**Background**

A fabricator welds steel frames in its own cells, in two shifts, and repairs its own machines. It needs a six-axis arc welding robot arm on a floor stand. In its present cells torch cables catch on clamps and wear out. The maker is a machine builder with its own machine shop. It will build 400 a year, has no hardened moulds or press tools, and has one long-bed milling machine.

**Goals**

- Reach 1,440 mm from the turning axis to the wrist centre.
- Carry 6 kg, torch included, centred up to 100 mm ahead of the tool face and 50 mm off its axis.
- Axis speeds, base to tool: 175, 175, 185, 330, 360 and 600°/s.
- Turn 150° each way at the base. With the torch cable fitted, bend the torch 80° and roll it 180° each way.
- Return the wire tip within ±0.1 mm.
- Keep the torch cable clear of clamps. The forearm must pass a 220 mm wide gap.
- Change the torch cable and the wrist motors with the arm standing.

**Constraints**

- Indoors, among spatter and grinding dust.
- The arm bolts to four M16 on a 260 mm square, 300 mm above the floor. The stand may cover 500 x 500 mm.
- At most 300 kg in all, with a full spool.
- It carries a 6.5 kg wire feeder (four M8, 130 x 140 mm) and a 15 kg spool to ISO 544, S300.
- The torch cable is 26 mm thick, with a 29 mm front fitting.
- Welding current reaches 350 A and must find no path through the arm.
- Hard stops must catch a runaway of the first three axes.
- The cabinet has a three-phase 220 V, 3 kW supply.

# The design

**The torch cable decides the arm**

A torch cable outside the forearm is easy to change, but it is what catches on clamps now. I run it inside: from the feeder straight through the J4 axis, under an arch in the forearm, between the wrist's ears and out through the tool flange. J4, J6 and the flange get a 40 mm passage and the torch mount 34 mm, so the cable goes through with its 29 mm fitting on.

That fixes the elbow. If J4 crossed J3, the J3 reducer and motor would lie in the cable's way. I put J4 200 mm above J3, which leaves 45 mm of height between the 76 mm radius of the J3 boss and the 79 mm barrel. With J2 155 mm ahead of J1, a 614 mm lower arm and the wrist centre 640 mm ahead of J3, full reach is 155 + 614 + √(640² + 200²) = 1,439.5 mm.

**Torque at full stretch**

I estimate the masses beyond J2, with their levers, as 18 kg at 0.3 m, 21 at 0.7, the feeder and bracket 10 at 0.5, fork 15 at 1.1, wrist 4 at 1.3 and load 6 at 1.5. That is 56 kg m, or about 550 N m. The spool with its wire weighs nearly 16 kg. Over the elbow it would add some 95 N m and pass the 600 N m that I want to rate J2 at. So the spool stands on the turret and only the feeder rides on the elbow, where it partly balances the forearm.

J1 and J2 use the same type of drive: a 2 kW servo of 6.4 N m on a 121:1 cycloidal reducer. At 80% efficiency it gives 620 N m. J1 lifts nothing; its 1,500 N m peak brings the stretched arm's 75 kg m² or so up to speed in 0.15 s, with the motor's rotor still to add. J3 needs about 160 N m. A 750 W servo on a smaller reducer gives 2.4 x 121 x 0.8 = 232 N m. These reducers carry their links on their own main bearings. J1's sees about 2 kN m of tilt when J2 pulls its peak, to be confirmed against the supplier's rating.

Six M12 at 55 kN each hold the lower arm to J2. On a 46 mm radius, with friction of 0.145, they hold 2,200 N m. Hardened washers keep the pressure on the aluminium near 180 MPa. That is about the casting's yield strength, so the preload that lasts is to be measured; the 1,500 N m peak needs 38 kN.

**A wrist around a 40 mm hole**

Solid reducers can't serve J4. I use a hollow strain wave unit with a 46 mm bore, driven by a 400 W motor beside it over a 28 to 48 tooth belt: 1.3 x 1.71 x 50 x 0.7 = 78 N m. I rate the axis at 60, against less than 20 N m of static load. A ball bearing at the barrel's front supports the spindle.

The J5 and J6 motors could sit at the elbow and drive through nested tubes, but only 3 mm of radius is left round the 40 mm passage, and the guide tube takes that. They lie across the fork's root instead, with one belt down each prong. J5 has a 50:1 strain wave unit. Its motor could give 37 N m; I rate the axis at 25, for a load of about 14. J6 goes through belt, bevel and spur gears, 3 x 2 x 5 = 30:1, and gives about 15 N m; I rate it at 12, for a load of 3. A bearing in the second prong carries the wrist's other ear. Bending J5 also turns J6, which the controller must correct.

Play in the spur pair shows at the wire. I run its pinion in a sleeve ground 0.2 mm off centre and turn that to close the mesh. The ring gear is hobbed last, in bar bought already tempered, so no quench can warp it.

**Castings and plates**

Four hundred sets a year suit sand patterns. Welded links would need many fitted pieces round the seats, and die casting needs moulds that the maker doesn't have. The base is cast iron. The turret is ductile iron, because it takes the J2 torque and the blows of the stops. Everything beyond J2 that is cast is aluminium A356, with lower arm, elbow housing, fork and wrist body treated to T6. The shapes need draft, cores and stock on machined faces. Both joint faces of the lower arm are cut in one set-up on the long-bed machine, and the fork's two J5 seats are bored in line. Covers are cast, most flat plates and the brackets are laser-cut steel, and shafts are turned.

**Leads, current and stops**

At J1 the supply lines roll in a loop round the reducer, between a liner in the base and a guard that turns with the turret. The main harness runs inside the lower arm. At J4 the wrist leads lie in a three-turn coil, 805 mm long. By estimate it would pull tight at 710 mm and fill the barrel at 870.

The feeder stands on an 8 mm laminate pad and the torch on a 3 mm laminate flange, with insulating bushes round the screws and a ceramic pin at the torch.

J1's stop is a soft S355 pin, 20 mm thick, for which the standard gives a yield strength of 345 MPa. The drive's peak puts 1,500 / 0.126 = 11.9 kN on it at 34 mm, or 405 N m; the pin yields at its skin from π / 32 x 20³ x 345 = 271 N m and folds at 20³ / 6 x 345 = 460 N m. So a stall at peak may leave a slight bend, but the pin holds. A runaway bends it, but with the motor still pushing it can't stop the arm, as the check below shows. J2 and J3 have polyurethane buffers.

**Building and mending it**

The J1 drive goes into the turret on the bench, the base is screwed to it from below, and both go onto the stand. Then come J2, the lower arm, the finished elbow, the fork and the wrist, and last feeder, torch and spool. The J5 and J6 motors come out sideways under the fork covers. The J4 motor comes out backward once feeder and belt cover are off. The J1 motor can't be lifted straight out: the shoulder ring comes within 57 mm of its axis and the motor is 65 mm to each side. For it, and for a bent stop pin, the arm comes off its stand and the base is unscrewed from below.

**Check against the brief**

- Reach: met, 1,440 mm to the nearest millimetre.
- Load: met on torque at every axis but J2, with estimated masses. J2 isn't shown: 550 of 600 N m leaves 50 for the leads' weight and any error, so the links are to be weighed before release and, past 600, lightened.
- Speeds: met within the motors' limits, at 3,530 rpm for J1 and J2, 3,730 for J3, 4,710 for J4, 5,000 for J5 and 3,000 for J6, or 3,180 while J5 bends too. Only J6 on its own stays within the rated 3,000 rpm, so top speed is for short moves.
- Travel: J1 met, ±165°. The controller holds J5 to ±95° and J6 to ±200° with the cable fitted, which covers the 80° and 180° asked; cable life there is to be tested.
- Return of the wire: to be tested. J6 alone has an estimated 3.3 to 4.8 minutes of play, which at the nozzle's mouth, 104 mm off its axis, is 0.10 to 0.15 mm of the 0.2 mm band. The other axes' play has to be added to that before release.
- Torch cable clear of clamps: missed with the wrist straight, otherwise to be tested. The channel under the arch is open below, and with the wrist straight the slack hangs below its edge. Before release a removable guard must close the channel beneath the slack, with room for the cable when J5 bends. Its shape has to be worked out on the real cable: over the 403 mm from the fork's root to the wrist, 16 mm of slack can hang in one bow, 2 / π x √(403 x 16) = 51 mm deep. That is lowest ahead of the arch, so the guard must also reach out between the prongs and still clear the torch.
- Forearm: met by the fork with J4 level, 194 mm over the covers; rolled, it takes more room. The elbow, some 370 mm wide, must stay outside the gap; whether the seams allow that is to be asked of the buyer. Inside the fork's covers the motor shafts pass with 1 mm to spare, so each casting needs checking there.
- Cable and wrist motors changed with the arm standing: met. The 29 mm fitting passes the 34 mm mount, and the 60 mm motors their 67 x 64 mm windows.
- Sealing: lip seals close J1 to J3 and the J6 gears; the strain wave units of J4 and J5 depend partly on covers and sealed bearings. Life in spatter and dust is to be tested.
- Mounting: met, with four M16 on a 260 mm square, 300 mm up, and a 430 mm square foot.
- Mass: met by estimate, 270 kg; to be weighed.
- Feeder, spool and cable: met, with four M8 at 130 x 140 mm, a 50 mm hub in a 355 mm guard for the S300 spool, and 40 mm of passage for the 26 mm cable.
- Insulation: provided at both ends; to be tested with dust on it.
- Runaway stops: J1 missed: the motor's peak uses up 405 of the 460 N m at which its pin folds, and the 55 left would need some 6 rad of bend to take the 350 J of 75 kg m² at 175°/s. It needs a stop that takes both. J3 not shown: 600 N m on a 100 mm radius adds 60 J over the buffer's 10 mm to the 63 J of the moving forearm, so buffer, stop and dog have to be worked out for at least 123 J. Both axes are to be tested with the motor pushing. J2 missed: its buffers take only about 30% of full speed, so the controller's limit and the brake must catch the rest. Before release both J2 stops need absorbers with a longer stroke, which catch the arm at full speed with its motor still pushing; that may cost some J2 travel. The model still has J1's pin and the short J2 buffers, and it lacks the guard under the forearm's channel too. J4 to J6 have software limits only.
- Supply: 220 V met. The motors add up to 5.55 kW, so staying within 3 kW depends on the duty and is to be tested. J1's peak alone is 4.6 kW at full speed, so the controller must cap their joint power.

design.py (build123d, millimetres) builds the pieces and their assembly, and ends with product, the parts list, where each made piece names the folder of its shop programs. Part 1 of 6:

FILE: design.py
"""Six-axis hollow-wrist arc welding robot, 1,440 mm reach, on its pedestal.

Each link is drawn in its own frame with all axes at zero: X forward, Y to the robot's left, Z up.
"""
import math
from functools import cache
from typing import NamedTuple

from build123d import *


# ---------------------------------------------------------------- axes
PEDESTAL_HEIGHT = 300
SHOULDER = (155, 450)  # J2, ahead of J1 and above the mounting face
LOWER_ARM_LENGTH = 614
ELBOW_RISE = 200  # J4 above J3
WRIST_REACH = 640  # J5 ahead of J3
FLANGE_REACH = 105  # tool face ahead of J5
POSE = {"J1": -5, "J2": 11, "J3": 16, "J4": 18, "J5": 60, "J6": 0}
RANGE = {"J1": (-165, 165), "J2": (-75, 135), "J3": (-170, 83), "J4": (-180, 180), "J5": (-130, 130), "J6": (-360, 360)}

BASE = Pos(0, 0, PEDESTAL_HEIGHT) * Rot(0, 0, -90)
TURRET = BASE * Rot(0, 0, POSE["J1"])
ARM = TURRET * Pos(SHOULDER[0], 0, SHOULDER[1]) * Rot(0, POSE["J2"], 0)
ELBOW = ARM * Pos(0, 0, LOWER_ARM_LENGTH) * Rot(0, POSE["J3"], 0)
FORK = ELBOW * Pos(0, 0, ELBOW_RISE) * Rot(POSE["J4"], 0, 0)
WRIST = FORK * Pos(WRIST_REACH, 0, 0) * Rot(0, POSE["J5"], 0)
FLANGE = WRIST * Rot(POSE["J6"], 0, 0)

# ---------------------------------------------------------------- shop sizes
STOCK = 2.5  # on cast faces that are machined
DRAFT = 1.2
FIT = 0.04  # comes off a spigot or shaft that slides into its bore
PRESS, LIGHT_PRESS = 0.012, 0.004  # interference of a bearing ring, and of one on a shaft up to 10 (k5)
SLIDE = 0.02  # play of a small outer ring that floats or is bonded
LEAD_IN = 0.5
EDGE_BREAK = 0.4  # on cut edges that a hand meets; at holes, on the castings and on the spool post it is cut but not drawn
PITCH = {3: 0.5, 4: 0.7, 5: 0.8, 6: 1, 8: 1.25, 10: 1.5, 12: 1.75, 16: 2}
TAP_DRILL = {3: 2.5, 4: 3.3, 5: 4.2, 6: 5, 8: 6.8, 10: 8.5, 12: 10.2, 16: 14}
CLEAR = {3: 3.4, 4: 4.5, 5: 5.5, 6: 6.6, 8: 9, 10: 11, 12: 13.5, 16: 18}
COUNTERBORE = {3: 6.5, 4: 8, 5: 10, 6: 11, 8: 15, 10: 18, 12: 20}
CAP_HEAD = {3: 5.5, 4: 7, 5: 8.5, 6: 10, 8: 13, 10: 16, 12: 18, 16: 24}  # ISO 4762
SUNK_HEAD = 2.24  # ISO 10642, in diameters
DRILL_POINT = 140
NOTCH = 4  # two notches or holes come in line at each axis's zero, and take a key or pin when it is mastered
CENTRE = [(0, 0)]


# ---------------------------------------------------------------- sketching
def point(axis, level, u=0, v=0):
    """A point by its level on an axis and its two other coordinates, in the order X, Y, Z."""
    return Vector(*{"X": (level, u, v), "Y": (u, level, v), "Z": (u, v, level)}[axis[-1]])


def way(side):
    return point(side, -1 if side[0] == "-" else 1)


def seat(side, level, u=0, v=0):
    """A place on a face that looks toward side, with its z out of the face and its x along u."""
    return Plane(point(side, level, u, v), point(side, 0, 1, 0), way(side)).location


def polar(radius, angle, about=(0, 0)):
    return about[0] + radius * math.cos(math.radians(angle)), about[1] + radius * math.sin(math.radians(angle))


def circle_of(count, diameter, start=0, about=(0, 0)):
    return [polar(diameter / 2, start + 360 * k / count, about) for k in range(count)]


def grid(us, vs):
    return [(u, v) for u in us for v in vs]


def moved_to(about, spots):
    return [(about[0] + u, about[1] + v) for u, v in spots]


def swung(spots, angle, about=(0, 0)):
    return [polar(math.hypot(u, v), math.degrees(math.atan2(v, u)) + angle, about) for u, v in spots]


def rounded(*corners):
    """The arcs (centre u, v, radius; negative where hollow) of a polygon with corners (u, v, radius), anticlockwise."""
    arcs = []
    for before, (u, v, radius), after in zip(corners[-1:] + corners, corners, corners[1:] + corners[:1]):
        back, on = ((Vector(*p[:2]) - Vector(u, v)).normalized() for p in (before, after))
        centre = Vector(u, v) + (back + on).normalized() * (radius / math.sin(math.acos(back.dot(on)) / 2))
        arcs.append((centre.X, centre.Y, math.copysign(radius, on.cross(back).Z)))
    return arcs


def oblong(u0, v0, u1, v1, radius):
    return rounded((u0, v0, radius), (u1, v0, radius), (u1, v1, radius), (u0, v1, radius))


def inset(arcs, by):
    return [(u, v, radius - by) for u, v, radius in arcs]


def turned_by(arcs, angle, about=(0, 0)):
    return [(*swung([(u, v)], angle, about)[0], radius) for u, v, radius in arcs]


def flipped(arcs):
    return [(u, -v, radius) for u, v, radius in reversed(arcs)]


def sweeps(arcs):
    """For each arc of an outline: centre, radius, and the angles at which the tangents come in and leave."""
    leave = [math.degrees(math.atan2(b[1] - a[1], b[0] - a[0]) - math.acos((a[2] - b[2]) / math.dist(a[:2], b[:2]))) for a, b in zip(arcs, arcs[1:] + arcs[:1])]
    return [(arc[:2], arc[2], a, a + ((b - a) % 360 if arc[2] > 0 else -((a - b) % 360))) for arc, a, b in zip(arcs, leave[-1:] + leave, leave)]


def outline(arcs):
    """A sketch bounded by the arcs and the tangents between them; one arc alone is a circle."""
    if len(arcs) == 1:
        return Face(Wire.make_circle(arcs[0][2], Plane(arcs[0][:2])))
    bows = [[polar(radius, angle, centre) for angle in (a, (a + b) / 2, b)] for centre, radius, a, b in sweeps(arcs)]
    edges = []
    for bow, following in zip(bows, bows[1:] + bows[:1]):
        edges += [Edge.make_three_point_arc(*bow), Edge.make_line(bow[2], following[0])]
    return Face(Wire(edges))


def boss(arcs, axis, start, end, draft=0, edge=0):
    """The outline extruded along an axis from start to end, drawn in by the draft, its far edge rounded."""
    side = ("+" if end > start else "-") + axis
    sketch = outline(arcs if side in ("+X", "-Y", "+Z") else flipped(arcs))
    height = Vector(0, 0, abs(end - start))
    if draft and len(arcs) == 1:
        solid = Solid.make_cone(arcs[0][2], arcs[0][2] - height.Z * math.tan(math.radians(draft)), height.Z, Plane(sketch.center()))
    else:
        solid = Solid.extrude_taper(sketch, height, draft) if draft else Solid.extrude(sketch, height)
    if edge:
        solid = solid.fillet(edge, solid.faces().sort_by(Axis.Z)[-1].edges())
    return solid.moved(seat(side, start))


def block(x0, x1, y0, y1, z0, z1):
    return Solid.make_box(x1 - x0, y1 - y0, z1 - z0, Plane((x0, y0, z0)))


def contour(steps, inside=False, chamfer=LEAD_IN):
    """(radius, z) along a row of steps (diameter, from, to), with a chamfer on each corner that stands out."""
    points, into = [], 1 if inside else -1
    for k, (diameter, start, end) in enumerate(steps):
        radius = diameter / 2
        for z, other, along in ((start, k - 1, 1), (end, k + 1, -1)):
            drop = (steps[other][0] / 2 - radius) * into if 0 <= other < len(steps) else 9
            size = min(chamfer, drop / 2, (end - start) / 3)
            points += [(radius + into * size, z), (radius, z + along * size)][::along] if size > 0.1 else [(radius, z)]
    return points


def section(outside, bores=(), chamfer=LEAD_IN):
    """Half the section of a round piece, on the XZ plane."""
    inner = contour(bores, True, chamfer) if bores else [(0, outside[0][1]), (0, outside[-1][2])]
    return Face(Wire.make_polygon([(radius, 0, z) for radius, z in contour(outside, False, chamfer) + inner[::-1]]))


# ---------------------------------------------------------------- machined features
class Flat(NamedTuple):
    """A face milled to level, within u0, v0, u1, v1."""
    side: str
    level: float
    within: tuple
    stock: float = 8

    def solids(self):
        u0, v0, u1, v1 = self.within
        low, high = sorted((self.level, self.level + self.stock * sum(way(self.side))))
        a, b = point(self.side, low, u0, v0), point(self.side, high, u1, v1)
        return [block(a.X, b.X, a.Y, b.Y, a.Z, b.Z)]


class Pocket(NamedTuple):
    """An outline sunk from level."""
    side: str
    level: float
    arcs: list
    depth: float

    def solids(self):
        return [boss(self.arcs, self.side[1], self.level, self.level - self.depth * sum(way(self.side)))]


def drilling(cut, spots, profile):
    """The profile (radius, height over the face) revolved at each spot."""
    sketch = Face(Wire.make_polygon([(0, 0, profile[0][1]), *((radius, 0, z) for radius, z in profile if radius), (0, 0, profile[-1][1])]))
    solid = Solid.revolve(sketch, 360, Axis.Z)
    return [solid.moved(seat(cut.side, cut.level, *spot)) for spot in spots]


def drill_tip(diameter):
    return diameter / 2 / math.tan(math.radians(DRILL_POINT / 2))


class Bore(NamedTuple):
    """A round seat with a flat floor; core is what is open already, and a fit is H7 with a lead-in."""
    side: str
    level: float
    spot: tuple
    diameter: float
    depth: float
    core: float = 0
    fit: bool = True
    through: bool = False

    def solids(self):
        radius, lead = self.diameter / 2, LEAD_IN * self.fit
        mouth = [(radius + lead, 0), (radius, -lead)] if lead else [(radius, 0)]
        return drilling(self, [self.spot], [*mouth, (radius, -self.depth)])


class Hole(NamedTuple):
    """Drilled holes, counterbored if head is given."""
    side: str
    level: float
    spots: list
    diameter: float
    depth: float
    head: float = 0
    sink: float = 0
    reamed: bool = False

    def solids(self):
        radius = self.diameter / 2
        mouth = [(self.head / 2, 0), (self.head / 2, -self.sink), (radius, -self.sink)] if self.head else [(radius, 0)]
        return drilling(self, self.spots, [*mouth, (radius, -self.depth), (0, -self.depth - drill_tip(self.diameter))])


class Tapped(NamedTuple):
    """Metric threads, coarse unless a fine pitch is given; the drill goes three pitches further."""
    side: str
    level: float
    spots: list
    size: int
    depth: float
    through: bool = False
    fine: float = 0

    @property
    def pitch(self):
        return self.fine or PITCH[self.size]

    @property
    def core(self):
        return self.size - self.fine if self.fine else TAP_DRILL[self.size]

    @property
    def drilled(self):
        return self.depth + (0.5 if self.through else 3 * self.pitch)

    def solids(self):
        end = [] if self.through else [(self.core / 2, -self.depth), (self.core / 2, -self.drilled), (0, -self.drilled - drill_tip(self.core))]
        return drilling(self, self.spots, [(self.size / 2, 0), (self.size / 2, -self.depth), *end])

    def threads(self):
        ends = [[list(point(self.side, self.level, *spot) - way(self.side) * deep) for deep in (0, self.depth)] for spot in self.spots]
        return [{"male": False, "d": self.size, "pitch": self.pitch, "from": a, "to": b} for a, b in ends]


class Countersunk(NamedTuple):
    """Through holes for ISO 10642 screws."""
    side: str
    level: float
    spots: list
    size: int
    depth: float

    @property
    def diameter(self):
        return CLEAR[self.size]

    @property
    def head(self):
        return SUNK_HEAD * self.size

    def solids(self):
        return drilling(self, self.spots, [(self.head / 2, 0), (self.diameter / 2, (self.diameter - self.head) / 2), (self.diameter / 2, -self.depth)])


def zero_notch(side, level, radii, angle, about=(0, 0), depth=3):
    """A radial slot for the mastering key."""
    return Pocket(side, level, [(*polar(radius, angle, about), NOTCH / 2) for radius in radii], depth)


def dowel_slot(side, level, radius, angle, diameter, depth, about=(0, 0), play=1):
    """A radial slot for a dowel that only clocks what a spigot or another dowel centres."""
    return Pocket(side, level, [(*polar(radius + step, angle, about), diameter / 2) for step in (-play, play)], depth)


def machine(cuts):
    """Takes the features off the part that is being built."""
    for cut in cuts:
        add(cut.solids(), mode=Mode.SUBTRACT, clean=False)


# ---------------------------------------------------------------- servo motors (bought); the shaft points to +z from the flange
class Servo(NamedTuple):
    frame: float
    corners: float
    bolt_circle: float
    screw: int
    flange: float
    spigot: float
    lip: float
    shaft: float
    reach: float
    key: float
    stator: float  # lengths behind the flange face
    brake: float
    length: float
    rotor: float
    grooves: int = 0  # between the ribs on each side of its frame
    flying: bool = False  # its leads leave backward within the frame's outline, and end in plugs

    @property
    def holes(self):
        return circle_of(4, self.bolt_circle, 45)


SERVO_130 = Servo(130, 165, 145, 8, 14, 110, 5, 22, 55, 6, 100, 132, 160, 70, 6)
SERVO_80 = Servo(80, 106, 90, 6, 10, 70, 3, 19, 35, 6, 95, 130, 158, 44)
SERVO_60 = Servo(60, 80, 70, 4, 8, 50, 3, 14, 28, 5, 80, 112, 136, 32)
SERVO_60_SHORT = Servo(60, 80, 70, 4, 8, 50, 3, 11, 25, 4, 60, 92, 115, 32, flying=True)
RIB_PITCH, RIB_GAP, RIB_HEIGHT = 13, 6, 3
OUTLET, OUTLET_RADIUS, OUTLET_LENGTH = (26, 13), 3.5, 4  # of a flying lead
KEY_RISE = {3: 1.2, 4: 1.5, 5: 2, 6: 2.5}  # DIN 6885: a key stands so far out of its shaft
KEYWAY_RISE = {3: 1.4, 4: 1.8, 5: 2.3, 6: 2.8}


def servo_body(servo):
    """The frame's outline, with the corners fluted for the screws."""
    half, flute = servo.frame / 2, servo.holes[0][0] - CAP_HEAD[servo.screw] / 2 - 1.5
    quarter = [(half, flute, 1), (flute, flute, CAP_HEAD[servo.screw] / 2 + 1), (flute, half, 1)]
    return [arc for k in range(4) for arc in turned_by(rounded((half, 0, 1), *quarter, (0, half, 1), (0, 0, 1))[1:4], 90 * k)]


@cache
def make_servo_stator(servo):
    with BuildPart() as stator:
        with BuildSketch():
            Rectangle(servo.frame, servo.frame)
            Circle(servo.corners / 2, mode=Mode.INTERSECT)
            with Locations(*servo.holes):
                Circle(CLEAR[servo.screw] / 2, mode=Mode.SUBTRACT)
        extrude(amount=-servo.flange)
        add(boss(servo_body(servo), "Z", -servo.flange, -servo.stator))
        if servo.grooves:
            with Locations((0, 0, -(servo.flange + servo.stator) / 2)), PolarLocations(servo.frame / 2, 4), GridLocations(0, RIB_PITCH, 1, servo.grooves):
                Box(2 * RIB_HEIGHT, RIB_GAP, servo.stator - servo.flange, mode=Mode.SUBTRACT)
        revolve(section([(servo.spigot - FIT, -2, servo.lip)]), Axis.Z)
        room = [(servo.shaft + 0.1, -servo.stator - 1, -servo.stator + 10), (servo.rotor + 1.5, -servo.stator + 10, -servo.flange), (servo.shaft + 0.1, -servo.flange, servo.lip + 1)]
        revolve(section(room, chamfer=0), Axis.Z, mode=Mode.SUBTRACT)
    return stator.part


@cache
def make_servo_rotor(servo):
    with BuildPart() as rotor:
        revolve(section([(servo.shaft, -servo.brake - 8, -servo.stator + 14), (servo.rotor, -servo.stator + 14, -servo.flange - 4), (servo.shaft, -servo.flange - 4, servo.reach)]), Axis.Z)
        add(block(servo.shaft / 2 - 2, servo.shaft / 2 + KEY_RISE[servo.key], -servo.key / 2, servo.key / 2, servo.lip + 5, servo.reach - 2))
        machine(servo_shaft_thread(servo))
    return rotor.part


def servo_shaft_thread(servo):
    return [Tapped("+Z", servo.reach, CENTRE, 6, 16)] if servo.frame > 60 else []


def servo_sockets(servo):
    """Where the power and encoder leads end."""
    if servo.flying:
        return [(OUTLET[0], side * OUTLET[1], -servo.brake - OUTLET_LENGTH) for side in (1, -1)]
    out = servo.frame / 2 + (16 if servo.frame > 60 else 1)
    return (out, 0, -(servo.stator + servo.brake) / 2), (out, 0, -(servo.brake + servo.length) / 2)


def servo_socket(servo, which):
    """A round socket on the +x side, or the outlet of a flying lead; the encoder's stands on a rib of its cap."""
    x, y, z = servo_sockets(servo)[which]
    if servo.flying:
        return boss([(0.75 * x, 0.75 * y, OUTLET_RADIUS)] * which + [(x, y, OUTLET_RADIUS)], "Z", -servo.brake, z)
    return boss([(0, z, servo.frame / 10)], "X", servo.frame / 4, x, edge=0.5)


@cache
def make_servo_brake(servo):
    with BuildPart() as brake:
        add(boss(servo_body(servo), "Z", -servo.stator, -servo.brake))
        add(servo_socket(servo, 0))
        Cylinder(servo.shaft / 2 + 0.5, 2 * servo.length, mode=Mode.SUBTRACT)
    return brake.part


@cache
def make_servo_encoder(servo):
    with BuildPart() as encoder:
        add(boss([(0, 0, 0.4 * servo.frame)], "Z", -servo.brake, -servo.length, 2, 4))
        add(servo_socket(servo, 1))
        add(boss([(0, 0, servo.shaft / 2 + 0.5)], "Z", -servo.brake, -servo.brake - 10), mode=Mode.SUBTRACT)
    return encoder.part


def keyway(bore, key, start, end):
    return block(0, bore / 2 + KEYWAY_RISE[key], -key / 2, key / 2, start, end)


# ---------------------------------------------------------------- cycloidal reducers (bought); the output face is z = 0, the motor on +z
class Cycloid(NamedTuple):
    output: float
    nose: float
    flange: float
    spigot: float
    front: float  # the flange's two faces
    back: float
    case: float
    length: float
    bolt_circle: float
    count: int
    screw: int
    output_circle: float
    output_screw: int
    sleeve: float  # the input gear's seal seat
    motor_face: float
    servo: Servo
    spread: float  # degrees between the output's bolts
    pin: tuple  # the dowel that clocks the link on the output
    outlet: tuple  # where spent grease leaves the output face: radius, angle

    def holes(self, about=(0, 0)):
        return circle_of(self.count, self.bolt_circle, 180 / self.count, about)

    def output_holes(self, about=(0, 0), turn=0):
        return [polar(self.output_circle / 2, turn + side + step, about) for side in (0, 180) for step in (-self.spread, 0, self.spread)]

    def pin_spot(self):
        return 0, self.output_circle / 2

    def outlet_spot(self):
        return polar(*self.outlet)

    def pin_seat(self, side, level, about=(0, 0), angle=90):
        return dowel_slot(side, level, self.output_circle / 2, angle, self.pin[0], self.pin[1] / 2 + 1, about)

    @property
    def ring_level(self):
        return self.back + 6

    @property
    def oring(self):
        return self.spigot - 2 * ORING_DEPTH, ORING_CORD


BIG = Cycloid(130, 158, 190, 160, 18, 40, 62, 70, 175, 16, 8, 92, 12, 35, 106, SERVO_130, 35, (10, 24), (55, 120))
SMALL = Cycloid(96, 118, 145, 124, 16, 34, 54, 60, 133, 12, 6, 64, 10, 30, 90, SERVO_80, 42, (8, 20), (32, 270))
CYCLOID_RATIO = 121
CYCLOID_RECESS = 2  # the output stands so deep in the link that it drives
INPUT_GEAR_WEB = 16  # under the head of its end screw
ORING_CORD = 2.5
ORING_DEPTH = 2
INPUT_SEAL = {BIG: (35, 52, 7), SMALL: (30, 47, 7)}  # DIN 3760
# Fresh grease goes in beside the motor, through the gears, discs and crank bearings, and out by the output face and a drain in the link on it
GREASE_WAY, DRAIN_ORING, DRAIN_GROOVE = 6, (8, 2), (12, 1.5)  # the ring is squeezed 25%


def cycloid_threads(unit):
    return [Tapped("-Z", 0, unit.output_holes(), unit.output_screw, 2 * unit.output_screw)]


@cache
def make_cycloid_case(unit):
    groove = (unit.ring_level - 1.7, unit.ring_level + 1.7)
    with BuildPart() as case:
        outside = [(unit.nose, 4, unit.front), (unit.flange, unit.front, unit.back), (unit.spigot - FIT, unit.back, unit.case)]
        revolve(section(outside, [(unit.output + 0.1, 4, unit.case)], 1), Axis.Z)
        revolve(section([(unit.spigot + 2, *groove)], [(unit.spigot - 2 * ORING_DEPTH, *groove)], 0), Axis.Z, mode=Mode.SUBTRACT)
        with Locations(*unit.holes()):
            Cylinder(CLEAR[unit.screw] / 2, 2 * unit.back + 1, mode=Mode.SUBTRACT)
    return case.part


@cache
def make_cycloid_output(unit):
    with BuildPart() as carrier:
        revolve(section([(unit.output - FIT, 0, unit.length)]), Axis.Z)
        revolve(section([(19, 6, 24), (unit.sleeve + 3, 24, unit.length)], chamfer=0), Axis.Z, mode=Mode.SUBTRACT)
        machine([*cycloid_threads(unit), Hole("-Z", 0, [unit.pin_spot()], unit.pin[0], unit.pin[1] / 2)])
        machine([Hole("-Z", 0, [unit.outlet_spot()], GREASE_WAY, unit.length)])
    return carrier.part


def input_gear_end(unit):
    """The level at which the motor's shaft ends in the input gear."""
    return unit.motor_face - unit.servo.reach


@cache
def make_input_gear(unit):
    servo, floor = unit.servo, input_gear_end(unit)
    top = unit.motor_face - servo.lip - 2
    with BuildPart() as gear:
        revolve(section([(18, 10, 26), (unit.sleeve, 26, top)], [(11, 10, floor - INPUT_GEAR_WEB), (CLEAR[6], floor - INPUT_GEAR_WEB, floor), (servo.shaft + FIT, floor, top)]), Axis.Z)
        add(keyway(servo.shaft, servo.key, floor, top), mode=Mode.SUBTRACT)
    return gear.part


@cache
def make_oring(bore, cord):
    with BuildPart() as ring:
        with BuildSketch(Plane.XZ), Locations(((bore + cord) / 2, 0)):
            Circle(cord / 2)
        revolve(axis=Axis.Z)
    return ring.part


def grease_spots(unit, about=(0, 0)):
    return circle_of(2, unit.servo.frame + 17, 90, about)


def grease_ports(unit, side, face, spot):
    """A filling port beside the motor, and a vent that is opened only for the first filling and its run."""
    spots = grease_spots(unit, spot)
    return [Tapped(side, face, spots, 8, 12), Hole(side, face, spots, TAP_DRILL[8], unit.motor_face - unit.length - 2)]


def drain_groove(side, face, spot):
    return Bore(side, face, spot, *DRAIN_GROOVE, fit=False)


def servo_seat(unit, side, face, spot):
    """The cuts that take a reducer's motor and the seal of its input gear."""
    servo, (shaft, seal, width) = unit.servo, INPUT_SEAL[unit]
    inward, wall = -sum(way(side)), unit.motor_face - unit.length - 3
    recess = servo.lip + 3
    return [Bore(side, face, spot, servo.spigot, recess, seal - 14),
            Bore(side, face + inward * recess, spot, seal, width + 1, seal - 14),
            Bore(side, face + inward * (recess + width + 1), spot, shaft + 9, wall - recess - width - 1, seal - 14, False, True),
            Tapped(side, face, circle_of(4, servo.bolt_circle, 45, spot), servo.screw, 2 * servo.screw + 2)]


def seal_level(unit):
    return unit.motor_face - unit.servo.lip - 4 - INPUT_SEAL[unit][2]


# ---------------------------------------------------------------- seals, bearings, dowels, screws (bought)
@cache
def make_lip_seal(bore, outside, width):
    with BuildPart() as seal:
        with BuildSketch(Plane.XZ):
            a, b = bore / 2, outside / 2
            Polygon((a, 1), (a + 1.5, 0), (a + 2.5, 0), (a + 2.5, width - 2), (b - 2, width - 2), (b - 2, 0), (b - 0.6, 0), (b, 0.6), (b, width - 0.6), (b - 0.6, width), (a + 1, width), (a + 1, 3.5), (a, 2.5), align=None)
        revolve(axis=Axis.Z)
    return seal.part


def race(size):
    return size[0] + 0.36 * (size[1] - size[0])


def ball_track(size, play):
    return Torus(race(size) / 2, 0.12 * (size[1] - size[0]) / 2 + play, mode=Mode.PRIVATE).moved(Pos(0, 0, size[2] / 2))


@cache
def make_inner_ring(size):
    with BuildPart() as ring:
        revolve(section([(race(size), 0, size[2])], [(size[0], 0, size[2])], 0.3), Axis.Z)
        if size[0] >= 10:
            add(ball_track(size, 0))
    return ring.part


@cache
def make_outer_ring(size, flange=0):
    outside = [(size[1], 0, size[2] - 1), (flange, size[2] - 1, size[2])] if flange else [(size[1], 0, size[2])]
    with BuildPart() as ring:
        revolve(section(outside, [(race(size) + 0.06, 0, size[2])], 0.3), Axis.Z)
        if size[0] >= 10:
            add(ball_track(size, 0.03), mode=Mode.SUBTRACT)
    return ring.part


def hex_socket(across, top, depth):
    return Solid.extrude(Face(Wire.make_polygon([(*p, top) for p in circle_of(6, across / math.cos(math.radians(30)))])), (0, 0, -depth))


@cache
def make_screw(standard, size, length):
    """ISO 4762 cap screws, ISO 7380 button screws, ISO 10642 countersunk screws and ISO 4026 set screws."""
    radius, tip = size / 2, min(0.12 * size, 0.6)
    shank = [(0, -length), (radius - tip, -length), (radius, tip - length), (radius, 0)]
    if standard == "ISO4762":
        head = CAP_HEAD[size] / 2
        profile, socket = [*shank, (head, 0), (head, 0.9 * size), (0.9 * head, size), (0, size)], (0.8 * size, size, 0.55 * size)
    elif standard == "ISO7380":
        head, high = 0.95 * size, 0.55 * size
        profile, socket = [*shank, (head, 0), (head, 0.15 * high), (0.85 * head, 0.55 * high), (0.45 * head, high), (0, high)], (0.6 * size, high, 0.6 * high)
    elif standard == "ISO10642":
        head = SUNK_HEAD * radius
        profile, socket = [*shank[:-1], (radius, radius - head), (head, 0), (0, 0)], (0.6 * size, 0, 0.4 * size)
    else:
        profile, socket = [*shank, (0, 0)], (0.5 * size, 0, 0.4 * length)
    with BuildPart() as screw:
        with BuildSketch(Plane.XZ):
            Polygon(*profile, align=None)
        revolve(axis=Axis.Z)
        add(hex_socket(*socket), mode=Mode.SUBTRACT)
    return screw.part


@cache
def make_ring(bore, outside, length, chamfer=0.2):
    """Washers, buffers and other plain sleeves, standing on z = 0."""
    with BuildPart() as ring:
        revolve(section([(outside, 0, length)], [(bore, 0, length)], chamfer), Axis.Z)
    return ring.part


@cache
def make_dowel(diameter, length):
    with BuildPart() as pin:
        revolve(section([(diameter, 0, length)], chamfer=0.4), Axis.Z)
    return pin.part


# ---------------------------------------------------------------- pedestal
PLATE_THICKNESS, TOP_THICKNESS = 20, 19  # the top is faced after welding
TOP_PLATE = oblong(-200, -208, 200, 208, 15)
FOOT_BOLTS = grid((-130, 130), (-130, 130))  # the robot's foot: four M16 on a 260 square
FOOT_PIN, FOOT_PIN_SEAT, FOOT_PIN_RADIUS, FOOT_PIN_ANGLE = (12, 24), 14, 165, 128  # a hole and a slot in the foot locate it on two dowels
FOOT_PINS = circle_of(2, 2 * FOOT_PIN_RADIUS, FOOT_PIN_ANGLE)
SPARE_HOLES = grid((-165, 165), (-168, 168))
FLOOR_PLATE = oblong(-215, -215, 215, 215, 15)
ANCHORS = grid((-185, 185), (-185, 185))
ANCHOR_HOLE, SPARE_HOLE, VENT_HOLE = 22, 14, 30
COLUMN = (300, 6, 12)  # square tube: side, wall, corner radius
COLUMN_LENGTH = PEDESTAL_HEIGHT - PLATE_THICKNESS - TOP_THICKNESS
TOP_PLATE_CUTS = [Tapped("+Z", TOP_THICKNESS, FOOT_BOLTS, 16, TOP_THICKNESS, True), Hole("+Z", TOP_THICKNESS, SPARE_HOLES, SPARE_HOLE, TOP_THICKNESS),
                  Hole("+Z", TOP_THICKNESS, FOOT_PINS, FOOT_PIN[0], FOOT_PIN_SEAT, reamed=True)]
FLOOR_PLATE_HOLES = [[(*spot, ANCHOR_HOLE / 2)] for spot in ANCHORS] + [[(0, 0, VENT_HOLE / 2)]]


def flat_piece(arcs, thickness, holes=(), cuts=(), edge=0):
    with BuildPart() as plate:
        with BuildSketch():
            add(outline(arcs))
            for hole in holes:
                add(outline(hole), mode=Mode.SUBTRACT)
        extrude(amount=thickness)
        if edge:
            chamfer([rim for face in plate.faces().filter_by(Axis.Z) for rim in face.outer_wire().edges()], edge)
        machine(cuts)
    return plate.part


def round_holes(spots, diameter):
    return [[(*spot, diameter / 2)] for spot in spots]


def make_pedestal_top():
    return flat_piece(TOP_PLATE, TOP_THICKNESS, cuts=TOP_PLATE_CUTS, edge=EDGE_BREAK)


def make_pedestal_foot():
    return flat_piece(FLOOR_PLATE, PLATE_THICKNESS, FLOOR_PLATE_HOLES, edge=EDGE_BREAK)


def make_pedestal_column():
    side, wall, corner = COLUMN
    with BuildPart() as column:
        with BuildSketch():
            RectangleRounded(side, side, corner)
            RectangleRounded(side - 2 * wall, side - 2 * wall, corner - wall, mode=Mode.SUBTRACT)
        extrude(amount=COLUMN_LENGTH)
    return column.part


# ---------------------------------------------------------------- base
FOOT = oblong(-155, -155, 155, 155, 8)
FOOT_HEIGHT, FOOT_SEAT = 21, 19
DRUM_RADIUS, DRUM_BORE, DRUM_HEIGHT, BASE_FLOOR = 153, 142, 160, 16
FOOT_RELIEF, FOOT_RELIEF_HEIGHT = oblong(-55, 140, 55, 170, 11), 3  # under the middle of the left and right sides
J1_FELT = (286, 296, 3.5)  # bore, outside, free height; it closes the gap under the turret
WEAR_STRIP, WELL_LINER_LEVELS, WELL_LINER_ARC = 1, (24, 130), (-135, 110)  # the harness rolls on this, and not on the casting
J1_OUTPUT = 74
BASE_BOSS_RADIUS, BOLT_ROOM_RADIUS, BOLT_ROOM_HEIGHT = 84, 66, 42
BASE_CLAMP_HOLES = grid((-15, 15), (-50, 50))  # it is held by these while its foot is faced
BOX_BACK, BOX_HEIGHT = -280, 150
BOX = oblong(BOX_BACK - 5, -140, -190, 140, 10)
BOX_NECK, NECK_HEIGHT = oblong(-220, -100, -100, 100, 10), BOX_HEIGHT - 4
BOX_ROOM = oblong(-128, 10, 128, 141, 8)
BOX_MOUTH = oblong(-114, 24, 114, 126, 12)
BOX_PASSAGE = oblong(-86, 18, 86, 108, 12)
PARTITION, PARTITION_WINDOW = (-201, -193), oblong(-46, 50, 78, 86, 8)  # between the connector box and the harness's well
# Above the passage the neck is hollow right up to the drum's wall, so that its roof is of even thickness
NECK_ROOM = [(PARTITION[1] + 6, -80, 6), (-136, -80, 6), (0, 0, -DRUM_BORE - 9), (-136, 80, 6), (PARTITION[1] + 6, 80, 6)]
NECK_ROOM_LEVELS = (90, 137)
ENTRY_FRAME, ENTRY_DEPTH, ENTRY_LEVEL, ENTRY_SCREWS = oblong(-54, 36, 86, 100, 5), 17, 68, grid((-36, 68), (43, 93))  # it grips each line and seals the window
# The lines of the J1 loop: diameter, place across the entry frame, and place along the turret's slot
LINES = {"power": (14, 30, 19.5), "signal": (10, 12, 6), "gas": (8, -2, -5), "weld": (16, -32, -18.5)}
J1_STOP_ANGLE = 7  # to each side; the pin meets it 2.5 degrees beyond the range
J1_STOP_TOP_ANGLE = 3.5  # the lug's flanks fall back above a ridge, so that the bending pin bears at half its height
J1_STOP_TIP, J1_STOP_FILLET = 123, 14
J1_STOP_LEVELS = (140, 149, 158)  # bottom, ridge, top; the loop guard turns beneath it
CONNECTOR_SCREWS = grid((-124, 124), (40, 110)) + grid((-20,), (14, 136))
LID_CENTRE, LID_LEVEL = (-240, 78), -135
LID = oblong(-26, -56, 26, 56, 6)
LID_RECESS = inset(turned_by(LID, 0, LID_CENTRE), -1)
LID_SCREWS = [(0, -48), (0, 48)]
LID_WINDOW = oblong(-20, -40, 20, 40, 6)
# J1 drains through a pipe that crosses the well where the harness never rolls; levels on it count from the J1 axis
DRAIN_LEVEL, DRAIN_HEAD = 58, (16, 14)
DRAIN_AXIS = Rot(0, 0, BIG.outlet[1]) * seat("+X", 0, 0, DRAIN_LEVEL)
DRAIN_THREAD = Tapped("+Z", BASE_BOSS_RADIUS - 2, CENTRE, 10, 12, fine=1)
DRAIN_CUTS = [Hole("+Z", DRUM_RADIUS, CENTRE, CLEAR[10], DRUM_RADIUS - DRUM_BORE + 3), DRAIN_THREAD, Hole("+Z", DRAIN_THREAD.level, CENTRE, GREASE_WAY, DRAIN_THREAD.level - BIG.outlet[0])]
DRAIN_PIPE = (DRAIN_THREAD.level - 10, DRUM_RADIUS + DRAIN_HEAD[1])
DRAIN_PIPE_THREADS = [Tapped("+Z", DRAIN_PIPE[1], CENTRE, 8, 11, True)]
BASE_CUTS = [
    Flat("-Z", 0, (-300, -170, 170, 170)),
    *(Pocket("-Z", 0, turned_by(FOOT_RELIEF, angle), FOOT_RELIEF_HEIGHT) for angle in (0, 180)),
    Hole("-Z", 0, FOOT_PINS[:1], FOOT_PIN[0], FOOT_PIN[0], reamed=True),
    dowel_slot("-Z", 0, FOOT_PIN_RADIUS, FOOT_PIN_ANGLE + 180, FOOT_PIN[0], FOOT_PIN[0], play=2),
    *(Bore("-Z", BOLT_ROOM_HEIGHT - 1, spot, 22, 3, CLEAR[12], False) for spot in BIG.output_holes()),
    Hole("+Z", J1_OUTPUT, BIG.output_holes(), CLEAR[12], J1_OUTPUT - BOLT_ROOM_HEIGHT + 1),
    Hole("+Z", J1_OUTPUT, BASE_CLAMP_HOLES, CLEAR[6], J1_OUTPUT - BOLT_ROOM_HEIGHT + 1),
    Hole("+Z", FOOT_SEAT, FOOT_BOLTS, CLEAR[16], FOOT_SEAT + STOCK + 0.5),
    Flat("+Z", DRUM_HEIGHT, (-160, -160, 160, 160)),
    Bore("+Z", J1_OUTPUT + 6, (0, 0), 174, 6 - CYCLOID_RECESS, fit=False),
    Bore("+Z", J1_OUTPUT + CYCLOID_RECESS, (0, 0), BIG.output, CYCLOID_RECESS),
    BIG.pin_seat("+Z", J1_OUTPUT),
    drain_groove("+Z", J1_OUTPUT, BIG.outlet_spot()),
    Hole("+Z", J1_OUTPUT, [BIG.outlet_spot()], GREASE_WAY, J1_OUTPUT - DRAIN_LEVEL + 2),
    zero_notch("+Z", DRUM_HEIGHT, (150, 156), 0),
    *(Bore("+Z", FOOT_HEIGHT + 1, spot, 34, FOOT_HEIGHT + 1 - FOOT_SEAT, fit=False) for spot in FOOT_BOLTS),
    Flat("-X", BOX_BACK, (-150, -10, 150, 160)),
    Tapped("-X", BOX_BACK, CONNECTOR_SCREWS, 5, 10),
    Tapped("-X", PARTITION[0], ENTRY_SCREWS, 5, PARTITION[1] - PARTITION[0], True),
    Pocket("-Y", LID_LEVEL - 6, LID_RECESS, 6),
    Tapped("-Y", LID_LEVEL, moved_to(LID_CENTRE, LID_SCREWS), 4, 7, True),
]


@cache
def base_shell():
    with BuildPart() as shell:
        add(boss(FOOT, "Z", -STOCK, FOOT_HEIGHT, DRAFT, 2))
        add(boss([(0, 0, DRUM_RADIUS)], "Z", 10, DRUM_HEIGHT + STOCK, DRAFT))
        add(boss(BOX_NECK, "Z", -STOCK, NECK_HEIGHT, DRAFT, 6))
        add(boss(BOX, "Z", -STOCK, BOX_HEIGHT, DRAFT, 3))
    return shell.part


def bolt_room():
    return boss([(0, 0, BOLT_ROOM_RADIUS)], "Z", -STOCK, BOLT_ROOM_HEIGHT, 3, 5)


def j1_stop():
    """The lug that J1's pin meets, run into the drum's wall with a fillet on each side."""
    with BuildPart() as lug:
        for level, angle in zip(J1_STOP_LEVELS, (J1_STOP_ANGLE, J1_STOP_ANGLE, J1_STOP_TOP_ANGLE)):
            half = [(J1_STOP_TIP, angle, 2), (DRUM_BORE + 1, angle, J1_STOP_FILLET), (DRUM_BORE + 5, 24, 1), (DRUM_RADIUS, 12, 1)]
            with BuildSketch(Plane.XY.offset(level)):
                add(outline(rounded(*((*polar(radius, 180 - side * turn), corner) for side in (1, -1) for radius, turn, corner in half[::side]))))
        loft(ruled=True)
    return lug.part


@cache
def base_room():
    """The ring in which the harness loops, and the connector box."""
    with BuildPart() as room:
        add(boss([(0, 0, DRUM_BORE)], "Z", DRUM_HEIGHT + STOCK, BASE_FLOOR, DRAFT, 6))
        add(boss([(0, 0, BASE_BOSS_RADIUS)], "Z", BASE_FLOOR - 1, J1_OUTPUT + CYCLOID_RECESS + STOCK, 3), mode=Mode.SUBTRACT)
        add(j1_stop(), mode=Mode.SUBTRACT)
        add(boss(BOX_MOUTH, "X", BOX_BACK - 6, BOX_BACK + 20))
        add(boss(BOX_ROOM, "X", BOX_BACK + 14, PARTITION[0], 0, 5))
        add(boss(PARTITION_WINDOW, "X", PARTITION[0] - 5, PARTITION[1] + 5))
        add(boss(NECK_ROOM, "Z", *NECK_ROOM_LEVELS, edge=5))
        add(boss(BOX_PASSAGE, "X", PARTITION[1], -105))
        add(boss(turned_by(LID_WINDOW, 0, LID_CENTRE), "Y", -142, -100))
    return room.part


def cast_piece(shell, room, cuts):
    with BuildPart() as piece:
        add(shell)
        add(room, mode=Mode.SUBTRACT)
        machine(cuts)
    return piece.part


def make_base():
    drain = [hole.moved(DRAIN_AXIS) for cut in DRAIN_CUTS for hole in cut.solids()]
    return cast_piece(base_shell(), [base_room(), bolt_room(), *drain], BASE_CUTS)


def make_drain_pipe():
    with BuildPart() as pipe:
        revolve(section([(DRAIN_THREAD.size, *DRAIN_PIPE)]), Axis.Z)
        with BuildSketch(Plane.XY.offset(DRUM_RADIUS)):
            RegularPolygon(DRAIN_HEAD[0] / 2, 6, major_radius=False)
        extrude(amount=DRAIN_HEAD[1])
        machine([*DRAIN_PIPE_THREADS, Hole("+Z", DRAIN_PIPE[1], CENTRE, GREASE_WAY, DRAIN_PIPE[1] - DRAIN_PIPE[0])])
    return pipe.part


def make_well_liner():
    wall = [(DRUM_BORE - (DRUM_HEIGHT + STOCK - z) * math.tan(math.radians(DRAFT)), z) for z in WELL_LINER_LEVELS]
    with BuildPart() as liner:
        with BuildSketch(Plane.XZ.rotated((0, 0, WELL_LINER_ARC[0]))):
            Polygon(*wall, *((radius - WEAR_STRIP, z) for radius, z in wall[::-1]), align=None)
        revolve(axis=Axis.Z, revolution_arc=WELL_LINER_ARC[1] - WELL_LINER_ARC[0])
    return liner.part


def make_entry_frame():
    """A split frame with a rubber insert for each line; the inserts are drawn in one with it."""
    face = PARTITION[0] - ENTRY_DEPTH
    with BuildPart() as frame:
        add(boss(ENTRY_FRAME, "X", PARTITION[0], face, edge=1.5))
        machine([Hole("-X", face, ENTRY_SCREWS, CLEAR[5], ENTRY_DEPTH), *(Hole("-X", face, [(y, ENTRY_LEVEL)], size, ENTRY_DEPTH) for size, y, along in LINES.values())])
    return frame.part


# ---------------------------------------------------------------- J1 gear housing, in the frame of its reducer
TURRET_BOTTOM, TURRET_FLOOR = 163, 183
J1_HOUSING_SEAT = TURRET_BOTTOM - J1_OUTPUT
J1_HOUSING_SPIGOT, J1_HOUSING_FLANGE = 172, 14
J1_HOUSING_SCREWS = circle_of(8, 212, 22.5)
HARNESS_ANGLE = 225  # the harness rises between two screws
# The loop's upper run lies against a guard that turns with it, and keeps it off the stop, the pin and the screw heads.
LOOP_GUARD_RADII, LOOP_GUARD_ARC, LOOP_GUARD_THICKNESS, LOOP_GUARD_SPACER = (97, 138), (-110, 78), 5, (5.3, 10, 12)
LOOP_GUARD = [(*polar(LOOP_GUARD_RADII[1] - 7.9, LOOP_GUARD_ARC[0]), 8), (0, 0, LOOP_GUARD_RADII[1]), (*polar(LOOP_GUARD_RADII[1] - 7.9, LOOP_GUARD_ARC[1]), 8),
              (*polar(LOOP_GUARD_RADII[0] + 8.1, LOOP_GUARD_ARC[1]), 8), (0, 0, -LOOP_GUARD_RADII[0]), (*polar(LOOP_GUARD_RADII[0] + 8.1, LOOP_GUARD_ARC[0]), 8)]
LOOP_GUARD_SCREWS = [polar(107, angle) for angle in (-90, -45, 0, 45)]
LOOP_GUARD_CUTS = [Countersunk("-Z", 0, LOOP_GUARD_SCREWS, 5, LOOP_GUARD_THICKNESS)]
LOOP_CEILING = TURRET_BOTTOM - J1_HOUSING_FLANGE - LOOP_GUARD_SPACER[2] - LOOP_GUARD_THICKNESS
J1_HOUSING_OUTSIDE = [(192, BIG.back, J1_HOUSING_SEAT - J1_HOUSING_FLANGE), (230, J1_HOUSING_SEAT - J1_HOUSING_FLANGE, J1_HOUSING_SEAT), (J1_HOUSING_SPIGOT - 3 * FIT, J1_HOUSING_SEAT, BIG.motor_face)]
J1_HOUSING_BORES = [(BIG.spigot, BIG.back, BIG.length + 3), (BIG.sleeve + 9, BIG.length + 3, seal_level(BIG)), (INPUT_SEAL[BIG][1], seal_level(BIG), BIG.motor_face - 8), (SERVO_130.spigot, BIG.motor_face - 8, BIG.motor_face)]
J1_HOUSING_CUTS = [
    Tapped("-Z", BIG.back, BIG.holes(), 8, 18),
    Tapped("-Z", J1_HOUSING_SEAT - J1_HOUSING_FLANGE, LOOP_GUARD_SCREWS, 5, 9),
    Tapped("+Z", BIG.motor_face, SERVO_130.holes, 8, 18),
    *grease_ports(BIG, "+Z", BIG.motor_face, (0, 0)),
    Hole("+Z", J1_HOUSING_SEAT, J1_HOUSING_SCREWS, CLEAR[10], J1_HOUSING_FLANGE),
    Pocket("+Z", J1_HOUSING_SEAT, turned_by(oblong(97, -28, 135, 28, 9), HARNESS_ANGLE), J1_HOUSING_FLANGE),
]


def round_piece(outside, bores=(), cuts=(), chamfer=LEAD_IN):
    with BuildPart() as piece:
        revolve(section(outside, bores, chamfer), Axis.Z)
        machine(cuts)
    return piece.part


def make_j1_gear_housing():
    return round_piece(J1_HOUSING_OUTSIDE, J1_HOUSING_BORES, J1_HOUSING_CUTS)


def make_loop_guard():
    return flat_piece(LOOP_GUARD, LOOP_GUARD_THICKNESS, cuts=LOOP_GUARD_CUTS)


# ---------------------------------------------------------------- turret
TURRET_WALL, DECK = 9, 290
SHOULDER_RADIUS = 98
SHOULDER_FACE = -44  # the J2 reducer's flange lies here
J2_OUTPUT = SHOULDER_FACE - BIG.back
J2_MOTOR_FACE = J2_OUTPUT + BIG.motor_face
# The bowl in plan: height, reach ahead, behind and to the side, fullness of the front.
BOWL = [(150, 155, 155, 154, 2), (200, 161, 158, 160, 2), (250, 182, 161, 174, 2.05), (300, 207, 163, 187, 2.1), (350, 230, 165, 194, 2.2),
        (400, 248, 166, 197, 2.3), (450, 261, 167, 198, 2.4), (500, 272, 168, 199, 2.5), (550, 282, 169, 200, 2.6), (600, 292, 170, 201, 2.7)]
DOME_RADIUS, DOME_SPRING, DOME_TOP = 153, 178, 365
TURRET_SIDE = [(-190, 165, 8), (SHOULDER[0] + SHOULDER_RADIUS - 8, 165, 8), (*SHOULDER, SHOULDER_RADIUS), (28, DECK + 51, -45), (-190, DECK - 2, 8)]
TURRET_FRONT = rounded((-240, 140, 5), (230, 140, 5), (230, 276, 5), (140, 316, 200), (J2_MOTOR_FACE + STOCK, 392, 30), (J2_MOTOR_FACE + STOCK, 590, 5), (-240, 590, 5))
SIDE_FACE = -210
SIDE_PLATE = rounded((-153, 178, 22), (90, 178, 22), (90, 218, 22), (22, DECK, 20), (-153, DECK, 14))
SIDE_SCREWS = [(-120, 186), (-35, 186), (45, 186), (62, 235), (-145, 262), (-20, 280)]
SLEEVE_NOTCH = (45, 254, -184)  # the harness leaves the side box here
SPOOL_PAD, SPOOL_PAD_FACE = oblong(-125, 186, -25, 260, 14), 215
SPOOL_PAD_SCREWS = grid((-108, -42), (203, 241))
DECK_FACE = (-200, -220, 4, 200)
DECK_PLATE = rounded((-150, -204, 8), (-2, -204, 8), (-2, -84, 8), (-82, -84, 8), (-82, 112, 8), (-150, 40, 40))
DECK_HATCH = rounded((-132, -186, 10), (-20, -186, 10), (-20, -102, 10), (-99, -102, 10), (-99, 40, 10), (-132, 40, 10))
DECK_SCREWS = [(-141, -195), (-11, -195), (-11, -93), (-141, -70), (-91, 92), (-141, 20)]
SLOT_RADIUS = 107
HARNESS_SLOT = turned_by(oblong(SLOT_RADIUS - 10, -28, SLOT_RADIUS + 10, 28, 9), HARNESS_ANGLE)
# A web ahead of the J1 motor carries the back of the shoulder ring down to the floor, between two of the gear housing's screws
SHOULDER_WEB_FACES = (92, 104)
SHOULDER_WEB = rounded((-36, TURRET_FLOOR - 4, 1), (36, TURRET_FLOOR - 4, 1), (20, 196, 30), (20, 385, 2), (-85, 385, 2), (-85, 275, 2), (-26, 275, 35), (-26, 191, 15))
# J1's stop is a mild steel pin in a jacket. It bears the drive's peak, takes up a runaway by bending along a slot in the floor, and is then replaced
J1_PIN, J1_PIN_SIZE, J1_PIN_LEVELS = (126, 0), 20, (140, 210)
J1_PIN_SLOT = [(J1_PIN[0], y, 12) for y in (-20, 20)]
J1_PIN_BOSS = rounded((-52, TURRET_FLOOR - 4, 1), (52, TURRET_FLOOR - 4, 1), (17, J1_PIN_LEVELS[1], 10), (-17, J1_PIN_LEVELS[1], 10))
J1_PIN_OUTSIDE = [(J1_PIN_SIZE + 0.05, *J1_PIN_LEVELS)]
J1_JACKET = (J1_PIN_SIZE - 0.5, 24, 12)  # bore, outside, length; it is stretched over the pin
J2_LUG, J2_LUG_END, J2_LUG_BACK = turned_by(oblong(86, -14, 125, 14, 4), 90, SHOULDER), -46, 4
J2_ZERO_PIN, J2_ZERO_RADIUS = 8, 114  # a pin through this lug into the arm's dog masters J2
# The dog meets a buffer beyond each end of J2's range: the side on which the stop lies
J2_DOG_ANGLE, J2_OVERRUN = 10, 3
J2_STOPS = [(side, 90 - limit + side * (J2_DOG_ANGLE + J2_OVERRUN)) for side, limit in zip((1, -1), RANGE["J2"])]
STOP_RADII, STOP_WIDTH, STOP_END = (100, 128), 26, -79
J2_BUFFER, J2_BUFFER_LEVEL, J2_BUFFER_STUD = (25, 15), -65, (6, 12)
J2_BUFFER_THREAD = Tapped("+Z", 0, CENTRE, J2_BUFFER_STUD[0], J2_BUFFER_STUD[1] + 2)


def buffer_seat(centre, side, angle, radius, level, height):
    """The foot of a buffer whose top lies on the radial line at angle; its stop stands on the given side of that line."""
    return Pos(centre[0], level, centre[1]) * Rot(0, -angle, 0) * Pos(radius, 0, side * height) * Rot(90 + side * (90 - DRAFT), 0, 0)


def stop_outline(centre, side, angle, radii, width, level, height):
    """The outline of a stop at the parting, from where its face is drawn in to the buffer's seat."""
    face = height + level * math.tan(math.radians(DRAFT))
    low, high = sorted((side * face, side * (face + width + 2)))
    return turned_by(oblong(radii[0] - 1, low, radii[1] + 1, high, 4), angle, centre)


J2_BUFFER_SEATS = [buffer_seat(SHOULDER, side, angle, sum(STOP_RADII) / 2, J2_BUFFER_LEVEL, J2_BUFFER[1]) for side, angle in J2_STOPS]

TURRET_CUTS = [
    Flat("-Z", TURRET_BOTTOM, (-175, -175, 175, 175), 10),
    Bore("-Z", TURRET_BOTTOM, (0, 0), J1_HOUSING_SPIGOT, TURRET_FLOOR - TURRET_BOTTOM, J1_HOUSING_SPIGOT - 6, through=True),
    Tapped("-Z", TURRET_BOTTOM, J1_HOUSING_SCREWS, 10, TURRET_FLOOR - TURRET_BOTTOM, True),
    Pocket("-Z", TURRET_BOTTOM, J1_PIN_SLOT, TURRET_FLOOR - TURRET_BOTTOM),
    Hole("-Z", TURRET_FLOOR, [J1_PIN], J1_PIN_SIZE, J1_PIN_LEVELS[1] - TURRET_FLOOR + 2, reamed=True),
    zero_notch("-Z", TURRET_BOTTOM, (151, 160), 0),
    Bore("-Y", SHOULDER_FACE - 4, SHOULDER, BIG.flange + 10, 4, BIG.spigot - 6, False),
    Bore("-Y", SHOULDER_FACE, SHOULDER, BIG.spigot, BIG.length + 3 - BIG.back, BIG.spigot - 6),
    Tapped("-Y", SHOULDER_FACE, BIG.holes(SHOULDER), 8, 18),
    Flat("-Y", SIDE_FACE, (-170, 165, 105, 305)),
    Tapped("-Y", SIDE_FACE, SIDE_SCREWS, 5, 10),
    Bore("+Y", J2_MOTOR_FACE + 4, SHOULDER, SERVO_130.corners + 3, 4, 0, False),
    *servo_seat(BIG, "+Y", J2_MOTOR_FACE, SHOULDER),
    *grease_ports(BIG, "+Y", J2_MOTOR_FACE, SHOULDER),
    Hole("+Y", J2_LUG_BACK, [polar(J2_ZERO_RADIUS, 90, SHOULDER)], J2_ZERO_PIN, J2_LUG_BACK - J2_LUG_END + 2, reamed=True),
    Flat("+Y", SPOOL_PAD_FACE, (-135, 175, -15, 285)),
    Tapped("+Y", SPOOL_PAD_FACE, SPOOL_PAD_SCREWS, 8, 16),
    Flat("+Z", DECK, DECK_FACE, 12),
    Tapped("+Z", DECK, DECK_SCREWS, 5, 10, True),
]


def bowl(wall=0):
    sections = []
    for height, ahead, behind, side, fullness in BOWL:
        points = []
        for u, v in circle_of(24, 2):
            stretch = (abs(u) ** fullness + abs(v) ** fullness) ** (-1 / fullness) if u > 0 else 1
            points.append(Vector(((ahead if u > 0 else behind) - wall * 1.1) * u * stretch, (side - wall) * v * stretch, height))
        sections.append(Wire([Edge.make_spline(points[18:] + points[:18], periodic=True, parameters=list(range(25)))]))
    return Solid.make_loft(sections)


def dome(wall=0):
    radius, top = DOME_RADIUS - wall, DOME_TOP - wall
    with BuildPart() as body:
        with BuildSketch(Plane.XZ):
            with Locations((0, DOME_SPRING)):
                Ellipse(radius, top - DOME_SPRING)
            with Locations((0, 150)):
                Rectangle(200, top - 160, align=Align.MIN, mode=Mode.INTERSECT)
        revolve(axis=Axis.Z)
    return body.part.rotate(Axis.Z, 90)


def j2_stop(side, angle, inner=STOP_RADII[0]):
    return stop_outline(SHOULDER, side, angle, (inner, STOP_RADII[1]), STOP_WIDTH, J2_BUFFER_LEVEL, J2_BUFFER[1])


@cache
def turret_shell():
    flank = SHOULDER_FACE - STOCK
    with BuildPart() as shell:
        add(bowl() & block(-300, 300, flank, 300, 100, 580))
        add(dome() & block(-300, 300, -300, flank, 100, 580))
        add(boss(TURRET_SIDE, "Y", 0, -230, 1) + boss(TURRET_SIDE, "Y", 0, 230, 1), mode=Mode.INTERSECT)
        add(boss(TURRET_FRONT, "X", -300, 300), mode=Mode.INTERSECT)
        fillet(shell.edges(Select.NEW), 4)
        add(boss(SPOOL_PAD, "Y", 70, SPOOL_PAD_FACE + STOCK, DRAFT))
        fillet(shell.edges(Select.NEW), 6)
        add(boss(inset(SIDE_PLATE, -7), "Y", 0, SIDE_FACE - STOCK, DRAFT))
        add(boss(j2_stop(*J2_STOPS[1]), "Y", 0, STOP_END, DRAFT, 1.5))
        fillet(shell.edges(Select.NEW), 2)
        for lug, end in ((J2_LUG, J2_LUG_END), (inset(j2_stop(*J2_STOPS[0], 80), -3), -40)):
            add(boss(lug, "Y", 0, end, DRAFT, 2) + boss(lug, "Y", 0, J2_LUG_BACK, DRAFT, 2.5))
        add(boss(j2_stop(*J2_STOPS[0]), "Y", 0, STOP_END, DRAFT, 1.5))
    return shell.part


@cache
def turret_room():
    flank = SHOULDER_FACE + TURRET_WALL
    x, z, y = SLEEVE_NOTCH
    with BuildPart() as room:
        add(bowl(TURRET_WALL) & block(-300, 300, flank, 300, TURRET_FLOOR, 440))
        add(dome(TURRET_WALL) & block(-300, 300, -300, flank, TURRET_FLOOR, 440))
        add(boss([(*SHOULDER, SHOULDER_RADIUS + 6)], "Y", -100, J2_MOTOR_FACE + STOCK), mode=Mode.SUBTRACT)
        add(boss(inset(j2_stop(*J2_STOPS[1], 85), -6), "Y", flank - 2, flank + 8, edge=4), mode=Mode.SUBTRACT)
        add(boss(inset(j2_stop(*J2_STOPS[0], 80), -6), "Y", flank - 10, 10), mode=Mode.SUBTRACT)
        add(boss(SHOULDER_WEB, "X", *SHOULDER_WEB_FACES), mode=Mode.SUBTRACT)
        fillet(room.edges(Select.NEW), 3)
        add(boss(J1_PIN_BOSS, "X", SHOULDER_WEB_FACES[1], 180), mode=Mode.SUBTRACT)
        add(boss(inset(SIDE_PLATE, 7), "Y", -40, SIDE_FACE - STOCK))
        add(boss(inset(SPOOL_PAD, 8), "Y", 60, SPOOL_PAD_FACE - 24, edge=4))
        add([block(-300, -74, -300, 300, DECK - 10, 500), block(-75, 8, -300, -76, DECK - 10, 500)], mode=Mode.SUBTRACT)
        for u, v in SIDE_SCREWS:
            add(boss([(u, v, 8)], "Y", SIDE_FACE - 4, SIDE_FACE + 22, edge=3), mode=Mode.SUBTRACT)
        add(boss(DECK_HATCH, "Z", DECK - 14, DECK + 10))
        add(boss(oblong(-72, -72, 72, 72, 24), "Z", TURRET_FLOOR + 4, 352))
        add(boss([(0, 0, J1_HOUSING_SPIGOT / 2 - 3)], "Z", TURRET_BOTTOM - 8, TURRET_FLOOR + 2))
        add(boss(HARNESS_SLOT, "Z", TURRET_BOTTOM - 8, TURRET_FLOOR + 8))
        add(boss(oblong(-20, -36, 20, 20, 17), "Z", -22, 22).moved(Pos(x, y, z) * Rot(0, 46, 0)))
    return room.part


def turret_gear_room():
    with BuildPart() as room:
        add(boss([(*SHOULDER, BIG.spigot / 2 - 3)], "Y", SHOULDER_FACE - STOCK, J2_OUTPUT + BIG.length + 4, 0, 3))
        add(boss([(*SHOULDER, 19)], "Y", SHOULDER_FACE, J2_MOTOR_FACE + 6))
    return room.part


def make_turret():
    buffer_holes = [hole.moved(place) for place in J2_BUFFER_SEATS for hole in J2_BUFFER_THREAD.solids()]
    return cast_piece(turret_shell(), [turret_room(), turret_gear_room(), *buffer_holes], TURRET_CUTS)


def make_j1_stop_pin():
    return round_piece(J1_PIN_OUTSIDE, chamfer=1)


def make_slot_grommet():
    """It grips the lines of the J1 loop where they rise into the turret."""
    top = TURRET_FLOOR + 3
    with BuildPart() as grommet:
        add(boss(HARNESS_SLOT, "Z", TURRET_BOTTOM, TURRET_FLOOR))
        add(boss(inset(HARNESS_SLOT, -3), "Z", TURRET_FLOOR, top, edge=1))
        machine([Hole("+Z", top, swung([(SLOT_RADIUS, along)], HARNESS_ANGLE), size, top - TURRET_BOTTOM) for size, y, along in LINES.values()])
    return grommet.part


# ---------------------------------------------------------------- lower arm, from the J2 axis
ARM_TOP = (0, LOWER_ARM_LENGTH)
ARM_PARTING, ARM_WALL = -128, 8
ARM_SIDE = [(0, 0, 98), (790, 340, -755), (*ARM_TOP, 79), (2400, 130, 2501)]
# Its outer face: height, level of the two creases, crown between them, middle, half width.
ARM_CROWN = [(-120, -133, 2, 0, 110), (-35, -134, 4, 0, 105), (50, -142, 9, -6, 98), (135, -161, 17, -18, 82), (220, -178, 22, -27, 72), (305, -183, 23, -31, 67),
             (390, -183, 22, -29, 66), (475, -173, 19, -20, 68), (560, -152, 10, -7, 76), (645, -143, 4, 0, 84), (730, -141, 2, 0, 90)]
ARM_INNER = [(-98, -130), (-98, 100, 150), (-124, 215, 400), (-124, 470, 300), (-104, 545, 100), (-104, 730)]  # level, height, radius
ARM_FLOOR = [(-122, -130), (-122, 140, 100), (-133, 215, 300), (-133, 450, 200), (-128, 500, 100), (-128, 730)]
ARM_POCKETS = [[(0, 0, 82), (-24, 104, 59)], [(-22, 505, 50), (*ARM_TOP, 66)]]
J3_OUTPUT = -100
OUTPUT_TURN = 20  # the two groups of bolts lie askew
SADDLES, SADDLE_LEVEL, SADDLE_PITCH = [(-27, 200), (-29, 400)], -207, 40
SADDLE_SCREWS = [(u + step, v) for u, v in SADDLES for step in (-SADDLE_PITCH / 2, SADDLE_PITCH / 2)]
ARM_J2_LUG = turned_by(oblong(86, -12, 122, 12, 4), 242)
J3_DOG_PLACE, J3_DOG_ANGLE, J3_DOG_END, J3_OVERRUN = 202, 10, -70, 2
J3_DOG = rounded(*((*polar(radius, J3_DOG_PLACE + side * J3_DOG_ANGLE, ARM_TOP), 3) for radius, side in ((83, 1), (83, -1), (120, -1), (120, 1))))
J3_DOG_WEB = turned_by(rounded((60, -34, 4), (121, -22, 4), (121, 22, 4), (60, 34, 4)), J3_DOG_PLACE, ARM_TOP)
ARM_J2_LUG_END = STOP_END - 7  # it swings past both stops
J2_DOG, J2_DOG_END = rounded(*((*polar(radius, 90 + side * J2_DOG_ANGLE), 4) for radius, side in ((103, 1), (103, -1), (130, -1), (130, 1)))), J2_LUG_END - 6
J2_BOLT_SEAT, J3_BOLT_SEAT = -108, -118
# The arm, elbow, fork and wrist are heat treated to T6. Hardened washers spread the bolts' 55 kN at J2 and 36 kN at J3 to under 180 MPa; by friction these joints hold 2,200 and 1,000 N m
J2_WASHER, J3_WASHER = (13, 24, 2.5), (10.5, 20, 2)  # ISO 7089
OUTPUT_PIN_ANGLE = OUTPUT_TURN - 90
J3_ZERO_ANGLE = 120
ARM_CLIPS = [(-136, (0, 118)), (-140, (6, 482))]  # the level of the pad and the screw of the harness clip at each mouth of the tunnel
ARM_EARTH = (-125, (22, 88))
ARM_PADS = [*ARM_CLIPS, ARM_EARTH]
# The drains of J2 and J3, in the bolt pockets: the output face, the plug's seat and its place
ARM_DRAINS = [(face, level, polar(unit.outlet[0], OUTPUT_TURN - unit.outlet[1], centre)) for unit, face, level, centre in ((BIG, J2_OUTPUT, -120, (0, 0)), (SMALL, J3_OUTPUT, -126, ARM_TOP))]
